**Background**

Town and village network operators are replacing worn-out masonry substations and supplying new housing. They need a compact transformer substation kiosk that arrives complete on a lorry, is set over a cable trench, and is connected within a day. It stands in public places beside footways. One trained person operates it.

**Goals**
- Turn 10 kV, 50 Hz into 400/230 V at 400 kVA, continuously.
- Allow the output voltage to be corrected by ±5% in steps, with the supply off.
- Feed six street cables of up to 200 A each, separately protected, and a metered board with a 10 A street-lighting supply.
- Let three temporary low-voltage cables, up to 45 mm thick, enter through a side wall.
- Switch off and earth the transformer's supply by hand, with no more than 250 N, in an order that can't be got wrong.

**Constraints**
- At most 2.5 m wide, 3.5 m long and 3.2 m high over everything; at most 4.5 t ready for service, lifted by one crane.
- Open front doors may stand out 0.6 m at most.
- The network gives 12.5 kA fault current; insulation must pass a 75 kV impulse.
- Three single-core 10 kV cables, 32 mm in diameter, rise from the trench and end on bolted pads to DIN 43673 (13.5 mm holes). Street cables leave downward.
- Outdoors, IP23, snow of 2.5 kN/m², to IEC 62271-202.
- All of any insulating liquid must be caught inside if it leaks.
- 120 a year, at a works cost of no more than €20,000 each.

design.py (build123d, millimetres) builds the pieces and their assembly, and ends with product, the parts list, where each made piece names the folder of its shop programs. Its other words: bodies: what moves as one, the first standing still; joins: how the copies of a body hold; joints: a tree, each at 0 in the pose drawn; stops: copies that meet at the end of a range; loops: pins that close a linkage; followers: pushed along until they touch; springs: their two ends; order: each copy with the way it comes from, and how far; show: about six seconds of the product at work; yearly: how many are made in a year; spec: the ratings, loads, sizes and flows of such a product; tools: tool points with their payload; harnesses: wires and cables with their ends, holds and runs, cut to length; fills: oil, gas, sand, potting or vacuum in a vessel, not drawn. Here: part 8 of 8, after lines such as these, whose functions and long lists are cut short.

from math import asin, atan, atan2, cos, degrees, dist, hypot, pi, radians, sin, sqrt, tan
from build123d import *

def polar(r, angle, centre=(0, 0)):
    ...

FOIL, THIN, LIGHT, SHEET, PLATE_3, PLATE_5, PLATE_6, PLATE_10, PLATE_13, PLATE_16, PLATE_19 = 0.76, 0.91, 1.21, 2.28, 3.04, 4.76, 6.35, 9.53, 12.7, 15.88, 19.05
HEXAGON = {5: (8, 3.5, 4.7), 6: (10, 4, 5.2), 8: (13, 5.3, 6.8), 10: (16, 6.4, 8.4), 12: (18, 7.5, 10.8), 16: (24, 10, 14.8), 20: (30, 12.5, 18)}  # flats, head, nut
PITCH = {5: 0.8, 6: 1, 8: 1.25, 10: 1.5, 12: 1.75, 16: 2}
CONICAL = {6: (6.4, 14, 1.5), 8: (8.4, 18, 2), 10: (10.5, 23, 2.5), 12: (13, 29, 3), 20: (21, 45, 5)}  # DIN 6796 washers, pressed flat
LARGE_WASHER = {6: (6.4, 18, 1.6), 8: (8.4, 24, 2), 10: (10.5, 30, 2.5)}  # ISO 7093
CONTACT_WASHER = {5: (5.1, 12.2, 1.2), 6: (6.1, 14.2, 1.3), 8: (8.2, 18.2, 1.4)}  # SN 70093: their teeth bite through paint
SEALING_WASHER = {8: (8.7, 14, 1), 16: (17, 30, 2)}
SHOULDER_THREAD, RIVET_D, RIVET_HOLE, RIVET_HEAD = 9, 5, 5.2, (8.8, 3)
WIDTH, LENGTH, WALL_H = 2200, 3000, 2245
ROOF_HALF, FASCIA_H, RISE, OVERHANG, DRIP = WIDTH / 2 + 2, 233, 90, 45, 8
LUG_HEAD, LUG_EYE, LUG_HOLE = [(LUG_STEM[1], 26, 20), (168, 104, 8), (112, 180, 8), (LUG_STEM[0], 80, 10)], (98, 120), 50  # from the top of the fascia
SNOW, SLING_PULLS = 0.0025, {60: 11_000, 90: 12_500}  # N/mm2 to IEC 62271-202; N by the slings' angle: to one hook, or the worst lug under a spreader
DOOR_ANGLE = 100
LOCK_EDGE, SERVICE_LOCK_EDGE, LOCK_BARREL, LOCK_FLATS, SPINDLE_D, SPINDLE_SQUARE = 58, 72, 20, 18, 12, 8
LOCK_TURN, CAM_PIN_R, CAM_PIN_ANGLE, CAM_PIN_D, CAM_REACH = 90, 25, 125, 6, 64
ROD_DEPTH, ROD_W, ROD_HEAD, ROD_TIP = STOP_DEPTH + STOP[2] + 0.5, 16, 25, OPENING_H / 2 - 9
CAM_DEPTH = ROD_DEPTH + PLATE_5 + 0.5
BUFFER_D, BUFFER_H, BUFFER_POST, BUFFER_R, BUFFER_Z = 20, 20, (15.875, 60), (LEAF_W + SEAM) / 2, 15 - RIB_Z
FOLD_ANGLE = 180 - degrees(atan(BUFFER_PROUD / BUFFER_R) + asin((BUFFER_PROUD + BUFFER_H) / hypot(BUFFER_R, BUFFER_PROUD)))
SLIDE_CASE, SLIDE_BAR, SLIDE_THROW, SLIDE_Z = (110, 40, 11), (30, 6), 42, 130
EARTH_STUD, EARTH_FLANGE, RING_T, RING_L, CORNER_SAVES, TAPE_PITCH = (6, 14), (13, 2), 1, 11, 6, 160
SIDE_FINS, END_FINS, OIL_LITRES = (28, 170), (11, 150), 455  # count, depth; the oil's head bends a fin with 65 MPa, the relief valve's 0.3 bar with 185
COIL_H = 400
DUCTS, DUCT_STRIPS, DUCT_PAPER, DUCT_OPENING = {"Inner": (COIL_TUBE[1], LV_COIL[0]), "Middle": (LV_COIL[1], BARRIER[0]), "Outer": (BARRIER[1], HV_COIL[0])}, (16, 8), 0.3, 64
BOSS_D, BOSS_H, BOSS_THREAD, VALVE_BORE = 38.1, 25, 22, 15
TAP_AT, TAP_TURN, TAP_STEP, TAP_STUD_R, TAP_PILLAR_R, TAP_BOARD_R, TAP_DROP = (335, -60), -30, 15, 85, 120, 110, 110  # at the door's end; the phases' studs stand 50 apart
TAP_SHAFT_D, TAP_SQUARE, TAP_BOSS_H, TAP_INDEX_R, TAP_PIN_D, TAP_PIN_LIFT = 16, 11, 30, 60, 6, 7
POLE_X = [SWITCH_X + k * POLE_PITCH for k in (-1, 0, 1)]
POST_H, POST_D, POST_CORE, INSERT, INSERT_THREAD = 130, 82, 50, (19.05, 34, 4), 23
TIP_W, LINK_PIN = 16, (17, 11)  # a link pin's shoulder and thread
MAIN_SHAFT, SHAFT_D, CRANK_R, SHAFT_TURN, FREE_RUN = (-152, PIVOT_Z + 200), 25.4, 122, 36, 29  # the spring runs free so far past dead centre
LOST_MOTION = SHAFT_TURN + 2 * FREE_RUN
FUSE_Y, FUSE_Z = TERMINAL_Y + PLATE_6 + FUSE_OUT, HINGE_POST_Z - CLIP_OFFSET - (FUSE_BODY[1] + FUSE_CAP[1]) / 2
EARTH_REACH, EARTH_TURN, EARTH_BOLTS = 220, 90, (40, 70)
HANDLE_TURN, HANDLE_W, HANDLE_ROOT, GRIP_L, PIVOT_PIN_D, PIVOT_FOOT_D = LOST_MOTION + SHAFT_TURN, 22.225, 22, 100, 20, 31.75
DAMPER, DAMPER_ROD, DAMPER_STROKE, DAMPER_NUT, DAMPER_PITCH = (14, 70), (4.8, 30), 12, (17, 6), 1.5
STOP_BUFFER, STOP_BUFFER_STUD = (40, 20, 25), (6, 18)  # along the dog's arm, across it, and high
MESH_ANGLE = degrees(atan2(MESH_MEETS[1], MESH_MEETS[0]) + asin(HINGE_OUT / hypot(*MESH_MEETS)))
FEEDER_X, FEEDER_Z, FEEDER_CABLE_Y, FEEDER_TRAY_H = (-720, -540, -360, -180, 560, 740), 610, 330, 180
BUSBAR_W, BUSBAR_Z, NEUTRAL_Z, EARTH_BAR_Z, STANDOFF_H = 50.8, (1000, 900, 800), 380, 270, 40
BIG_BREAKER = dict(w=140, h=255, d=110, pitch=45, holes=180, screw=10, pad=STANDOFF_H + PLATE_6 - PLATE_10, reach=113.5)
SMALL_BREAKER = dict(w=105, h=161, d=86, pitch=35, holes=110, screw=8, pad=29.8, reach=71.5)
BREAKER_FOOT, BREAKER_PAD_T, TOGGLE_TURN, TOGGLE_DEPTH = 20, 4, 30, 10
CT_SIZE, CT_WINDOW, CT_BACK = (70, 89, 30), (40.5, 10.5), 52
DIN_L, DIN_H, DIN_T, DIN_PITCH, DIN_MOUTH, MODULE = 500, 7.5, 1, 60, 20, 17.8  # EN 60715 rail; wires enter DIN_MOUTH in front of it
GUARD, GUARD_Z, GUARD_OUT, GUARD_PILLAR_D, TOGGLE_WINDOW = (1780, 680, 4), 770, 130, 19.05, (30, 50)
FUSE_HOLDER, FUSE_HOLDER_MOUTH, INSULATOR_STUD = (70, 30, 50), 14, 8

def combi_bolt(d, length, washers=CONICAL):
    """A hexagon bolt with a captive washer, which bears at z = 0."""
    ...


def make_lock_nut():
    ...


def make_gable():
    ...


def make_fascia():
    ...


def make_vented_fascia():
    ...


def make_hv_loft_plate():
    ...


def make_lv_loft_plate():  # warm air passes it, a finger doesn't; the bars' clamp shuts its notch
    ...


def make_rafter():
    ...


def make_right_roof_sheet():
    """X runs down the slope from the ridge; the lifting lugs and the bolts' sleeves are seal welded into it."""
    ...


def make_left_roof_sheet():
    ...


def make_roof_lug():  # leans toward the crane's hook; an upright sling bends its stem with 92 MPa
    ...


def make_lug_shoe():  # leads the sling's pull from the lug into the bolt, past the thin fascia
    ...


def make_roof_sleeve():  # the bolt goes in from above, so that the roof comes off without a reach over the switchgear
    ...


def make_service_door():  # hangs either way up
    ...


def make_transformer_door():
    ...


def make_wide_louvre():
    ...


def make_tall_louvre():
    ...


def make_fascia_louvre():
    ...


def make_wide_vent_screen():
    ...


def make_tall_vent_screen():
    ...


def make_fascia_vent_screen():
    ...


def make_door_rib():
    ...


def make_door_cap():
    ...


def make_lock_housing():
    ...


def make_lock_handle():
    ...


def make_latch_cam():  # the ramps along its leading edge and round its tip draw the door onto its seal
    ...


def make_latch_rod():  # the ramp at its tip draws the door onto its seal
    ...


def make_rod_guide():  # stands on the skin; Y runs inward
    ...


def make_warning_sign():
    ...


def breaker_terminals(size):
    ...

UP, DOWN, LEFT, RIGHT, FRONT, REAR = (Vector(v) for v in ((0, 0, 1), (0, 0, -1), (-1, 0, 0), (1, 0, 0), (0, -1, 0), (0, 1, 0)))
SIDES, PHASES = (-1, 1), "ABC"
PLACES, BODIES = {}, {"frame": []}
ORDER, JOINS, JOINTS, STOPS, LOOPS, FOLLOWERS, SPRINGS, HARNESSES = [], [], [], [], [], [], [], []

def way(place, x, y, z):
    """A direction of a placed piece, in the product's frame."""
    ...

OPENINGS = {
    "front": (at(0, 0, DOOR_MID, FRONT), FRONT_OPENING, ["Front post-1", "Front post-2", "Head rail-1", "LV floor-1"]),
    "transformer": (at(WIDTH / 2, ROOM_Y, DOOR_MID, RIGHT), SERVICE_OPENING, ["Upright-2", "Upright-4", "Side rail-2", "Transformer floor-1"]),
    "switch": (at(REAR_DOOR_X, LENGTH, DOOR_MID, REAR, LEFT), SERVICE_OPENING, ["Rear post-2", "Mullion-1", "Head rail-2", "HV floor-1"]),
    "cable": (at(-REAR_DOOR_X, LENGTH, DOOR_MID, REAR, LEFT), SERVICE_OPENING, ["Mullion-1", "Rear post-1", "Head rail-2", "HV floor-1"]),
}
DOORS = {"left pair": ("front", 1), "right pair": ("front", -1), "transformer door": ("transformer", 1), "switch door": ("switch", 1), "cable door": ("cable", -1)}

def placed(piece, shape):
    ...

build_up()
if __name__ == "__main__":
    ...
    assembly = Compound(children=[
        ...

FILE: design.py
        *placed("Rod guide", make_rod_guide()),  # Rod guide
        *placed("Lock housing", make_lock_housing()),  # Lock housing
        *placed("Lock handle", make_lock_handle()),  # Lock handle
        *placed("Lock nut", make_lock_nut()),  # Lock nut
        *placed("Warning sign", make_warning_sign()),  # Warning sign
        *placed("Transformer door", make_transformer_door()),  # Transformer door
        *placed("Door rib", make_door_rib()),  # Door rib
        *placed("Door cap", make_door_cap()),  # Door cap
        *placed("Tall louvre", make_tall_louvre()),  # Tall louvre
        *placed("Tall vent screen", make_tall_vent_screen()),  # Tall vent screen
        *placed("Service door", make_service_door()),  # Service door
        *placed("Wide louvre", make_wide_louvre()),  # Wide louvre
        *placed("Wide vent screen", make_wide_vent_screen()),  # Wide vent screen
        *placed("Latch rod", make_latch_rod()),  # Latch rod
        *placed("Latch cam", make_latch_cam()),  # Latch cam
        *placed("Gable", make_gable()),  # Gable
        *placed("Fascia", make_fascia()),  # Fascia
        *placed("Vented fascia", make_vented_fascia()),  # Vented fascia
        *placed("Fascia louvre", make_fascia_louvre()),  # Fascia louvre
        *placed("Fascia vent screen", make_fascia_vent_screen()),  # Fascia vent screen
        *placed("Rafter", make_rafter()),  # Rafter
        *placed("Lug shoe", make_lug_shoe()),  # Lug shoe
        *placed("LV loft plate", make_lv_loft_plate()),  # LV loft plate
        *placed("HV loft plate", make_hv_loft_plate()),  # HV loft plate
        *placed("Left roof sheet", make_left_roof_sheet()),  # Left roof sheet
        *placed("Roof sleeve", make_roof_sleeve()),  # Roof sleeve
        *placed("Roof lug", make_roof_lug()),  # Roof lug
        *placed("Right roof sheet", make_right_roof_sheet()),  # Right roof sheet
        *placed("Sealing bolt M16x280", combi_bolt(16, 280, SEALING_WASHER)),  # Sealing bolt M16x280
    ])

BLUE, GREY, WHITE, ZINC, STEEL = "#0a3c9b paint", "#b4b2a4 paint", "#e4e1da paint", "zinc steel", "mild steel S235"
TANK_GREY, GLAZE = "#7f8b8c paint", "#5e2b1a paint"


def made(material, finish, *pieces, **words):
    return {piece: {"folder": piece.lower().replace(" ", "_"), "material": material, "finish": finish, **words} for piece in pieces}


def bought(name, material, finish, grams, *threads):
    return {"bought": name, "material": material, "finish": finish, "grams": grams, **({"threads": list(threads)} if threads else {})}


def thread(male, d, pitch, start, end, x=0, y=0):
    return {"male": male, "d": d, "pitch": pitch, "from": [x, y, start], "to": [x, y, end]}


def combi(kind, size):
    d, length = map(int, size[1:].split("x"))
    washer, washers = CAPTIVE_WASHERS[kind]
    name = f"hexagon bolt M{d} x {length}, 8.8, with captive {washer}"
    return bought(name, "steel", ZINC, round(d * d * (length + 3 * d) / 175), thread(True, d, PITCH[d], 0, washers[d][2] - length))


def breaker_unit(piece, name, size, grams):
    d, top = size["screw"], size["pad"]
    threads = [thread(False, d, PITCH[d], top, top - BREAKER_PAD_T, x, y) for x, y in breaker_terminals(size)]
    return {f"{piece} case": bought(name, "BMC with silver-plated copper terminals", "dark grey plastic", grams, *threads), f"{piece} handle": bought(name, "PA6-GF30 V0", "black plastic", 20)}


FITTING_THREAD = thread(True, BOSS_THREAD, 1.5, 0, -16)
STANDARDS = {"Bolt": "ISO4017", "Screw": "ISO7045", "Stud": "ROD", "Nut": "ISO4032", "Nyloc nut": "ISO7040"}
CAPTIVE_WASHERS = {"Combi bolt": ("conical spring washer, DIN 6900-5", CONICAL), "Washer bolt": ("large washer, ISO 10644, and locking patch", LARGE_WASHER),
                   "Earthing bolt": ("toothed contact washer", CONTACT_WASHER), "Sealing bolt": ("bonded sealing washer", SEALING_WASHER)}
HINGE_UNIT, LOCK_UNIT, SLIDE_UNIT = "weld-on drop hinge 20 x 120, 170 kg a pair", "quarter-turn lever lock, 8 square spindle", "weld-on flat slide bolt 110 x 40"
DAMPER_UNIT = "hydraulic shock absorber M14 x 1.5, stroke 12, 20 J, with return spring, positive stop and lock nut"
PIECES = {
    **{piece: {"bought": f"{STANDARDS[kind]} {size}"} for piece in PLACES for kind, _, size in [piece.rpartition(" ")] if kind in STANDARDS},
    **{piece: combi(kind, size) for piece in PLACES for kind, _, size in [piece.rpartition(" ")] if kind in CAPTIVE_WASHERS},
    "Conical washer M20": bought("conical spring washer M20, DIN 6796", "spring steel", ZINC, 49),
    **{f"Combi nut M{d}": bought(f"hexagon nut M{d}, class 8, with captive conical spring washer", "steel", ZINC, round(d ** 3 / 62),
                                 thread(False, d, PITCH[d], CONICAL[d][2], CONICAL[d][2] + HEXAGON[d][2])) for d in (6, 8, 10, 12)},
    "Stem nut": bought("hexagon nut M20, ISO 4032, brass, tinned", "brass", "tin", 70, thread(False, 20, 2.5, 0, HEXAGON[20][2])),
    # Cabin and roof
    **made("concrete", "#c9c4bd paint", "Corner block"),
    **made(STEEL, BLUE, "Side channel", "Cross channel", "LV floor", "Transformer floor", "HV floor", "Front post", "Rear post", "Upright", "Mullion",
           "Side rail", "Head rail", "Cross rail", "Outlet wall", "LV wall", "Port wall", "HV wall", "LV partition", "HV partition", "Port frame", "Roof cleat",
           "Long stop", "Short stop", "Jamb stop", "Weld pad", "Stay anchor", "Gable", "Fascia", "Vented fascia", "LV loft plate", "HV loft plate", "Rafter",
           "Lug shoe", "Roof sleeve", "Left roof sheet", "Right roof sheet"),
    **made(STEEL, GREY, "Port plate", "Roof lug"),
    **made("stainless steel 304", "stainless steel", "Earth boss"),
    **made("rubber EPDM", "black rubber", "Outlet flap"),
    "Cable boot": bought("flanged EPDM cable boot 130, cut to size", "rubber EPDM", "black rubber", 150),
    "Membrane grommet": bought("EPDM membrane grommet for a 60 hole", "rubber EPDM", "black rubber", 18),
    # Doors
    **made(STEEL, GREY, "Leaf", "Lock leaf", "Service door", "Transformer door", "Leaf rib", "Door rib", "Leaf cap", "Door cap", "Stay pad", "Buffer post", "Meeting bar", "Rod guide", "Hasp"),
    **made(STEEL, BLUE, "Frame hasp", folder="hasp"),
    **made("steel DC01", WHITE, "Louvre", "Wide louvre", "Tall louvre"),
    **made("steel DC01", BLUE, "Fascia louvre", "Fascia vent screen"),
    **made("steel DC01", GREY, "Vent screen", "Wide vent screen", "Tall vent screen"),
    **made(STEEL, ZINC, "Latch cam", "Latch rod", "Door stay"),
    **made("aluminium 5052-H32", "#9596a2 paint", "Nameplate"),
    **made("aluminium 5052-H32", "#e2ac0c paint", "Warning sign"),
    "Hinge pin half": bought(HINGE_UNIT, STEEL, BLUE, 200),
    "Hinge socket half": bought(HINGE_UNIT, STEEL, GREY, 120),
    "Lock housing": bought(LOCK_UNIT, "zinc", "black paint", 260, thread(True, LOCK_BARREL, 1.5, 0, 2 - ROD_DEPTH)),
    "Lock handle": bought(LOCK_UNIT, "zinc", "black paint", 230, thread(False, 6, 1, 0.2 - CAM_DEPTH - PLATE_5, 14.2 - CAM_DEPTH - PLATE_5)),
    "Lock nut": {"bought": "ISO4035 M20x1.5"},
    "Cam pin": {"bought": "ISO2338 6x10"},
    "Slide bolt case": bought(SLIDE_UNIT, STEEL, GREY, 200),
    "Slide bolt bar": bought(SLIDE_UNIT, "stainless steel 304", "stainless steel", 160),
    "Slide bolt keeper": bought("weld-on keeper for a flat slide bolt 30 x 6", STEEL, GREY, 70),
    "Rubber buffer": bought("rubber buffer 20 x 20, stud M6 x 10", "rubber NR", "black rubber", 14, thread(True, 6, 1, 0, -10)),
    "Front seal": bought("self-adhesive hollow D seal of EPDM foam 14 x 9, 8.3 m", "foam", "black rubber", 180),
    "Service seal": bought("self-adhesive hollow D seal of EPDM foam 14 x 9, 6.2 m", "foam", "black rubber", 135),
    "Earth stud": bought("flanged earthing weld stud M6 x 14", "stainless steel 304", "stainless steel", 4, thread(True, 6, 1, EARTH_FLANGE[1], EARTH_STUD[1])),
    "Flange nut": bought("serrated flange nut M6, class 8, zinc plated, DIN 6923", "steel", ZINC, 3.8, thread(False, 6, 1, 0, 6)),
    # Transformer
    **made(STEEL, BLUE, "Oil tray", "Oil tray end", "Tray flange", "Tray gate", "Track bearer", "Track", "Skid hook", "Grille post"),
    **made(STEEL, GREY, "Transformer grille"),
    **made(STEEL, TANK_GREY, "Tank pan", "Pan end", "Pan drain end", "Side stiffener", "End stiffener", "Side rim", "End rim", "Tank cover", "Skid", "Wheel cheek", "Wheel", "Tank boss",
           "Fin tie", "Gasket stop", "Bushing seat", "Cover lug", "Hanger", "Yoke clamp", "Yoke strap", "Tap boss", "Tap index plate", "Tap pillar",
           "Side fin wall", "End fin wall", "Conservator", "Conservator end", "Conservator saddle", "Oil pipe"),
    **made("grain-oriented electrical steel", "blackened steel", "Yoke", "Outer leg", "Centre leg"),
    **made("aluminium winding", "#b98a4a paint", "LV coil"),
    **made("aluminium winding", "#a5402a paint", "HV coil"),
    **made("insulation winding", "#c9a56a paint", "Coil tube", "Coil barrier"),
    **made("densified wood", "beech", "Core foot", "Coil beam", "Lead cleat"),
    **made("pressboard", "#c9a56a paint", "Yoke liner", "Phase barrier", "Lead board"),
    **{f"{duct} duct mat": bought(f"cooling duct mat, pressboard strips 8 x 4.7 on paper, {COIL_H} x {round(pi * bore, -1):g}", "pressboard", "#c9a56a paint", round(270 + 0.4 * bore))
       for duct, (bore, _) in DUCTS.items()},
    **made("aluminium 1350", "aluminium", "Lead A", "Lead B", "Lead C", "Star lead"),
    **made("rubber NBR", "black rubber", "Cover gasket", "LV gasket", "HV gasket", "Tray gasket", "Foot pad"),
    **made("porcelain", GLAZE, "LV upper porcelain", "LV lower porcelain", "HV porcelain"),
    **made("brass C360", "brass", "LV cap", "HV cap", "HV stem"),
    **made("brass C360", "silver", "Tap stud"),
    **made("copper ETP", "tin", "LV stem"),
    **made(STEEL, ZINC, "HV clamp ring", "Tap handle", "Tap shaft", "Axle sleeve", "Tie down"),
    **made("G10 laminate", "#9aa866 plastic", "Tap board", "Tap rotor"),
    **made("copper ETP", "silver", "Tap bridge"),
    **made("spring steel", "blackened steel", "Tap spring"),
    "LV stem seal": {"bought": "ORING 20x4"},
    "HV stem seal": {"bought": "ORING 12x4"},
    "Tap shaft seal": {"bought": "ORING 16x3"},
    "Weld stud M10": bought("weld stud M10 x 40, ISO 13918", STEEL, "bare steel", 22, thread(True, 10, 1.5, 0, 40)),
    "Relief valve": bought("pressure relief valve 0.3 bar, M22 x 1.5 with face seal", "brass", "brass", 550, FITTING_THREAD),
    "Level gauge": bought("float oil level gauge with dial, stem 300, M22 x 1.5 with face seal", "stainless steel 304", "stainless steel", 380, FITTING_THREAD),
    "Breather": bought("silica gel breather 0.3 kg, M22 x 1.5 with face seal", "polycarbonate", "clear", 650, FITTING_THREAD),
    "Thermometer": bought("dial thermometer 0 to 120 C with pocket, M22 x 1.5 with face seal", "stainless steel 304", "stainless steel", 300, FITTING_THREAD),
    "Drain valve": bought("oil drain and sampling valve, M22 x 1.5 with face seal", "brass", "brass", 380, FITTING_THREAD),
    "Plunger body": bought("index plunger M12 x 1.5, pin 6, with rest position", "stainless steel 303", "stainless steel", 25, thread(True, 12, 1.5, 0, -9)),
    "Plunger pin": bought("index plunger M12 x 1.5, pin 6, with rest position", "stainless steel 303", "black plastic", 15),
    # HV room
    **made(STEEL, BLUE, "Wall rail", "Bushing plate", "Pole beam", "Bay post", "Bay divider", "Bay side", "Top guard", "Drive guard", "Drive plate", "Deck ledge", "Bus rail", "Cleat rail",
           "Narrow deck ledge", "Switch pivot", "Handle pivot", "Handle stop", "Interlock post"),

    **made(STEEL, GREY, "Mesh door", "Mesh door rib", "Cable screen", "Door tongue", "Shutter arm", "Drive cover", "Bay infill", "Switch cheek", "Anchor peg", "Buffer bracket", "Damper bracket"),
    **made(STEEL, "#e2ac0c paint", "Interlock bar"),
    **made("structural steel S355", ZINC, "Main shaft"),
    **made(STEEL, ZINC, "Earth shaft", "Pole crank", "Earth arm", "Earth crank", "Drive dog", "Spring lever", "Lever peg", "Switch rod", "Earth rod",
           "Earth rod end", "Switch disc", "Earth disc", "Door quadrant", "Switch handle bar", "Earth handle bar", "Door pawl", "Cheek shim", "Shutter peg"),
    **made("spring steel", "blackened steel", "Toggle spring", "Contact spring", "Blade spring", "Hinge spring", "Shutter spring"),
    **made("GPO-3 laminate", "#a8322a plastic", "Shutter deck", "Shutter"),
    **made("cast epoxy", "#9c3420 plastic", "Post insulator", "Wall bushing"),
    **made("brass C360", "brass", "Post insert", "Fuse plug", "Blade spacer"),
    **made("copper ETP", "copper", "Arcing tip"),
    **made("copper ETP", "tin", "Wall stem", "HV earth bar"),
    **made("copper ETP", "silver", "Top terminal", "Fuse terminal", "Hinge tongue", "Contact tongue", "Switch blade", "Short blade", "Earth blade", "Fuse cap", "Lower fuse cap"),
    **made("phosphor bronze", "bronze", "Arcing jaw"),
    **made("beryllium copper", "silver", "Fuse clip", flexible=True),
    **made("acetal (POM)", "#e8e2d0 plastic", "Arc chute"),
    **made("G10 laminate", "#9aa866 plastic", "Insulating link"),
    **made("porcelain", GLAZE, "Fuse tube"),
    **made("ceramic C410", "white paint", "Fuse core"),
    **made("fine silver", "silver", "Fuse element"),
    **made("aluminium 1350", "aluminium", "HV link", "Riser", *(f"{bar} {phase}" for bar in ("Bus tap", "HV busbar") for phase in PHASES)),
    "Surge arrester": bought("metal-oxide surge arrester 12 kV 10 kA", "silicone HTV", "#7d8288 plastic", 1100, thread(False, 10, 1.5, 0, 22), thread(False, 10, 1.5, POST_H, POST_H - 22)),
    "Cable cleat": bought("cable cleat 26 to 38, with a fixing nut M10", "PA6-GF30 V0", "black plastic", 190, thread(False, 10, 1.5, 0, 11)),
    "Shaft bush": bought("flanged sintered bush 25.4 x 31.75 x 12.5", "sintered bronze", "bronze", 32),
    "Shaft collar": bought("one-piece clamp collar 25.4 x 40 x 12", "steel", ZINC, 68),
    "Cross pin": bought("hardened dowel pin 8 m6 x 60, ISO 8734", "bearing steel 100Cr6", "bare steel", 24),
    "Lever bearing": bought("double-row ball bearing 3004-2RS, 20 x 42 x 16", "bearing steel 100Cr6", "bare steel", 90),
    "Stop buffer": bought("polyurethane block buffer 40 x 20 x 25, 90 Shore A, stud M6 x 18", "polyurethane rubber", "#c98a2b plastic", 36, thread(True, 6, 1, 0, -STOP_BUFFER_STUD[1])),
    "Damper body": bought(DAMPER_UNIT, "steel", "blackened steel", 60, thread(True, DAMPER[0], DAMPER_PITCH, 0, -BUFFER_H - PLATE_10)),
    "Damper rod": bought(DAMPER_UNIT, "stainless steel 303", "stainless steel", 4),
    "Disc spring": bought("disc spring 40 x 20.4 x 1, 2.3 high, DIN 2093 C", "spring steel", "blackened steel", 7),
    "Dog pin": bought("hardened dowel pin 12 m6 x 28, ISO 8734", "bearing steel 100Cr6", "bare steel", 25),
    "Shoulder screw": bought("shoulder screw 10 x 10, short thread M8 x 9 with locking patch, 12.9", "steel", "blackened steel", 19, thread(True, 8, 1.25, 0, -SHOULDER_THREAD)),
    "Short shoulder screw": bought("shoulder screw 10 x 7, short thread M8 x 9 with locking patch, 12.9", "steel", "blackened steel", 17, thread(True, 8, 1.25, 0, -SHOULDER_THREAD)),
    "Link pin": bought("shoulder screw 8 x 17, thread M6 x 11, 12.9", "steel", "blackened steel", 14, thread(True, 6, 1, 0, -LINK_PIN[1])),
    "Handle grip": bought("grip for flat bar 22 x 10, 100 long", "PVC", "red plastic", 25),
    # LV board
    **made(STEEL, BLUE, "Board post", "Board tie", "Bar rail", "Cable rail", "Lacing bar", "Lacing post", "Busbar back", "Incomer back"),
    **made(STEEL, GREY, "Feeder tray", "Incomer tray"),
    **made("galvanised steel DX51D", ZINC, "Meter panel", "Bar hood"),
    **made("aluminium 1350", "aluminium", "Incoming bar", "Busbar", "Neutral bar", "Neutral dropper", "Neutral link", *(f"Main dropper {phase}" for phase in PHASES)),
    **made("copper ETP", "tin", "Breaker link", "Centre spreader", "Side spreader", *(f"Feeder dropper {phase}" for phase in PHASES)),
    **made("G10 laminate", "#9aa866 plastic", "Bar spacer"),
    **made("pultruded GRP", "#c8c0a0 plastic", "Guard pillar", "Bar clamp"),
    **made("PC V0", "clear", "Busbar guard", "Guard top", "Guard bottom", "Guard end", "Incomer shroud"),
    "Flexible link": bought("expansion connector of copper foils 50 x 6, 630 A, tinned ends, DIN 46276", "copper ETP", "tin", 670),
    "Fuse holder": bought("fuse holder with back stud M6 and fuse link gG 25 A, 415 V 80 kA", "BMC with brass inserts", "black plastic", 150, thread(True, 6, 1, 0, -16)),
    **breaker_unit("Isolator", "switch-disconnector 3-pole 630 A 690 V with rotary handle", BIG_BREAKER, 4360),
    **breaker_unit("Main breaker", "toggle-operated MCCB, 3 poles, 630 A 690 V 50 kA", BIG_BREAKER, 3660),
    **breaker_unit("Feeder breaker", "toggle-operated MCCB, 3 poles, 250 A 690 V 36 kA", SMALL_BREAKER, 1370),
    "Busbar insulator": bought("busbar insulator 40 high, M8 stud and insert", "BMC with brass inserts", "red plastic", 79, thread(True, 8, 1.25, 0, -INSULATOR_STUD), thread(False, 8, 1.25, STANDOFF_H, STANDOFF_H - 14)),
    "Guard standoff": bought("insulating spacer pillar 25 x 130, M8 stud and insert", "BMC with brass inserts", "red plastic", 135, thread(True, 8, 1.25, 0, -INSULATOR_STUD), thread(False, 8, 1.25, GUARD_OUT, GUARD_OUT - 20)),
    "Current transformer": bought("bar-mounted current transformer 600/5 A, class 0.5, for a bar 40 x 10", "PC V0 with iron and copper", "black plastic", 350,
                                  {"male": False, "d": 5, "pitch": 0.8, "from": [0, CT_WINDOW[1] / 2 + 9, CT_SIZE[2] + 7], "to": [0, CT_WINDOW[1] / 2 + 1, CT_SIZE[2] + 7]}),
    "Ammeter": bought("panel ammeter 72 x 72, 600/5 A", "PC V0 with boards", "black plastic", 116),
    "Voltmeter": bought("panel voltmeter 72 x 72, 500 V", "PC V0 with boards", "black plastic", 116),
    "Energy meter": bought("three-phase energy meter 96 x 96, 400 V 5 A", "PC V0 with boards", "black plastic", 303),
    "Small meter clip": bought("ratchet mounting clip for a meter 72 x 72", "PA6", "black plastic", 16),
    "Large meter clip": bought("ratchet mounting clip for a meter 96 x 96", "PA6", "black plastic", 22),
    "Rail rivet": {"bought": f"RIVET {RIVET_D}x{DIN_T + SHEET:g}"},
    "DIN rail": bought("slotted DIN rail 35 x 7.5 x 500", "galvanised steel DX51D", ZINC, 160),
    "Auxiliary breaker": bought("circuit breaker 3-pole C6 400 V 15 kA, rail clip", "PA6-GF30 V0", "light grey plastic", 204),
    "Lighting breaker": bought("circuit breaker 3-pole C16 400 V 15 kA, rail clip", "PA6-GF30 V0", "light grey plastic", 204),
    "Lighting contactor": bought("contactor 3-pole 25 A, coil 230 V, rail clip", "PA6-GF30 V0", "light grey plastic", 254),
    "Time switch": bought("astronomical time switch 230 V 16 A, rail clip", "PA6-GF30 V0", "light grey plastic", 130),
    "Lamp breaker": bought("circuit breaker 1-pole C6 230 V 15 kA, rail clip", "PA6-GF30 V0", "light grey plastic", 68),
    "Neutral block": bought("bridged neutral terminals 4 x 6 mm2 41 A, rail clip", "PA6 V0", "blue plastic", 60),
    "Earth block": bought("earth terminals 3 x 6 mm2, rail clip", "PA6 V0", "green plastic", 66),
    "Test block": bought("test terminals with shorting links 7 x 6 mm2 41 A, rail clip", "PA6 V0", "light grey plastic", 190),
    "Edge strip": {**bought("EPDM edge strip for sheet to 2.5, 1 m", "rubber EPDM", "black rubber", 28), "flexible": True},
    "Lighting box": bought("terminal box IP55, 5 x 16 mm2, 400 V", "PC V0", "light grey plastic", 160),
    "Room lamp": bought("LED bulkhead lamp 230 V 6 W, class II, IP54", "PC V0", "white plastic", 150),
}

product = {
    "name": "Kiosk transformer substation 400 kVA",
    "yearly": 120,
    "pieces": PIECES,
    "bodies": BODIES,
    "joins": JOINS,
    "joints": JOINTS,
    "stops": STOPS,
    "loops": LOOPS,
    "followers": FOLLOWERS,
    "springs": SPRINGS,
    # Supplies, and what each feeds:
    #   10 kV, 23.1 A from the network: site cables, risers with arresters, busbars, load-break switch, fuses 50 A, wall bushings, transformer
    #     in the tank, 13.3 A in 4 mm2: bushings to coils (harnesses Delta A to C), and each coil's middle to the tap switch (Taps A to C)
    #   400/230 V, 577 A from the transformer: bars, isolator, main breaker 630 A, busbars, six feeder breakers 250 A, site cables
    #   400/230 V, 17 A from fuses of 25 A on the busbars in 6 mm2 (harness Supplies), to the three small breakers:
    #     lighting breaker C16, contactor, lighting box: 16 A in 4 mm2
    #     auxiliary breaker C6, voltmeter, energy meter, time switch and, through its contact, the contactor's coil: 0.1 A in 1.5 mm2 (harness Meter panel)
    #     lamp breaker C6, room lamp: 6 W in 1.5 mm2 (harness Meter panel)
    #   5 A from each current transformer in 2.5 mm2: test block, ammeter and energy meter in series, the return earthed
    #   earth: the earth bar is bolted to the welded frame, which has two bosses for the electrode; a bond of 6 mm2 crosses each door's hinge;
    #     the tank is bonded to the frame and the earthing switch to the HV earth bar with 95 mm2, and the core to its clamp with 6 mm2;
    #     screens, trays and port plates are earthed by the toothed washers of their bolts, the roof by its bolts on bare seats
    "harnesses": HARNESSES,
    "fills": [{"in": "Tank pan-1", "of": "mineral oil", "litres": OIL_LITRES}, *({"in": f"Fuse tube-{k}", "of": "quartz sand", "litres": 0.17} for k in (1, 2, 3))],
    "order": ORDER,
    "show": [
        {"move": {f"{opening} latch": LOCK_TURN for opening in OPENINGS}, "seconds": 0.5},
        {"move": {door: DOOR_ANGLE for door in DOORS if door != "left pair"}, "seconds": 1},
        {"move": {"left pair": DOOR_ANGLE, "left fold bolt": SLIDE_THROW, "right fold bolt": SLIDE_THROW}, "seconds": 1},
        {"move": {"left fold": FOLD_ANGLE, "right fold": FOLD_ANGLE}, "seconds": 0.8},
        {"move": {"main breaker": TOGGLE_TURN, **{f"feeder {k + 1}": TOGGLE_TURN for k in range(len(FEEDER_X))}}, "seconds": 0.3},
        {"move": {"isolator": 90}, "seconds": 0.4},
        {"move": {"switch handle": HANDLE_TURN / 2}, "seconds": 0.6},
        {"move": {"switch handle": LOST_MOTION - 2}, "seconds": 0.1},
        {"move": {"switch handle": HANDLE_TURN, "switch shaft": SHAFT_TURN}, "seconds": 0.2},
        {"move": {"earth handle": EARTH_TURN}, "seconds": 0.6},
        {"move": {"mesh door": MESH_ANGLE, "tap lock": TAP_PIN_LIFT}, "seconds": 0.7},
        {"move": {"tap switch": 2 * TAP_STEP}, "seconds": 0.3},
        {"move": {"tap lock": 0}, "seconds": 0.2},
    ],
    "spec": {
        "size": [LENGTH + 2 * (OVERHANG + DRIP), None, None],
        "grams": 3_500_000,
        "volts": 10_000, "amps": 23.1, "hz": 50, "ka": 12.5, "bil_kv": 75, "watts_lost": 6250, "cooling": "ONAN", "ip": "IP23",
        "loads": [*({"on": f"{side} roof sheet-1", "newtons": SNOW * ROOF_HALF * LENGTH, "way": DOWN} for side in ("Left", "Right")),
                  *({"on": f"Roof lug-{k + 1}", "newtons": pull, "way": way(lug, *polar(1, angle), 0),
                     "at": (lug * Pos(LUG_EYE[0], FASCIA_H + LUG_EYE[1], PLATE_13 / 2)).position} for angle, pull in SLING_PULLS.items() for k, lug in enumerate(PLACES["Roof lug"])),
                  {"in": "Tank pan-1", "bar": 0.3}, {"joint": "switch handle", "newtons": 250}, {"joint": "earth handle", "newtons": 250}],
        "work": [{"drive": "earth handle", "by": "arm", "out": "earth shaft", "travel": EARTH_TURN, "newtons": 30_000}],
        "flows": [{"of": "mineral oil", "bar": 0.3, "bore": 12, "in": PLACES[inlet][0].position, "out": PLACES["Drain valve"][0].position} for inlet in ("Relief valve", "Breather")],
        "swap": {"pull": [0, 1, 0], "grip": "Fuse tube-2", "release": "mesh door", "live": False, "tools": False},
        "mates": [["Fuse tube-1", "HV fuse 292"], ["Fuse clip-1", "HV clips 292", [POLE_X[0], FUSE_Y, FUSE_Z], [0, 0, 1]], ["Riser-1", "bar end 40"],
                  ["HV porcelain-1", "bushing 24/250"], ["LV upper porcelain-1", "bushing 1/630"], ["Bushing seat-1", "tank hole 24/250"], ["Tank cover-1", "tank hole 1/630"], ["DIN rail-1", "DIN rail"],
                  ["Meter panel-1", "cutout 72"], ["Meter panel-1", "cutout 96"]],
    },
}
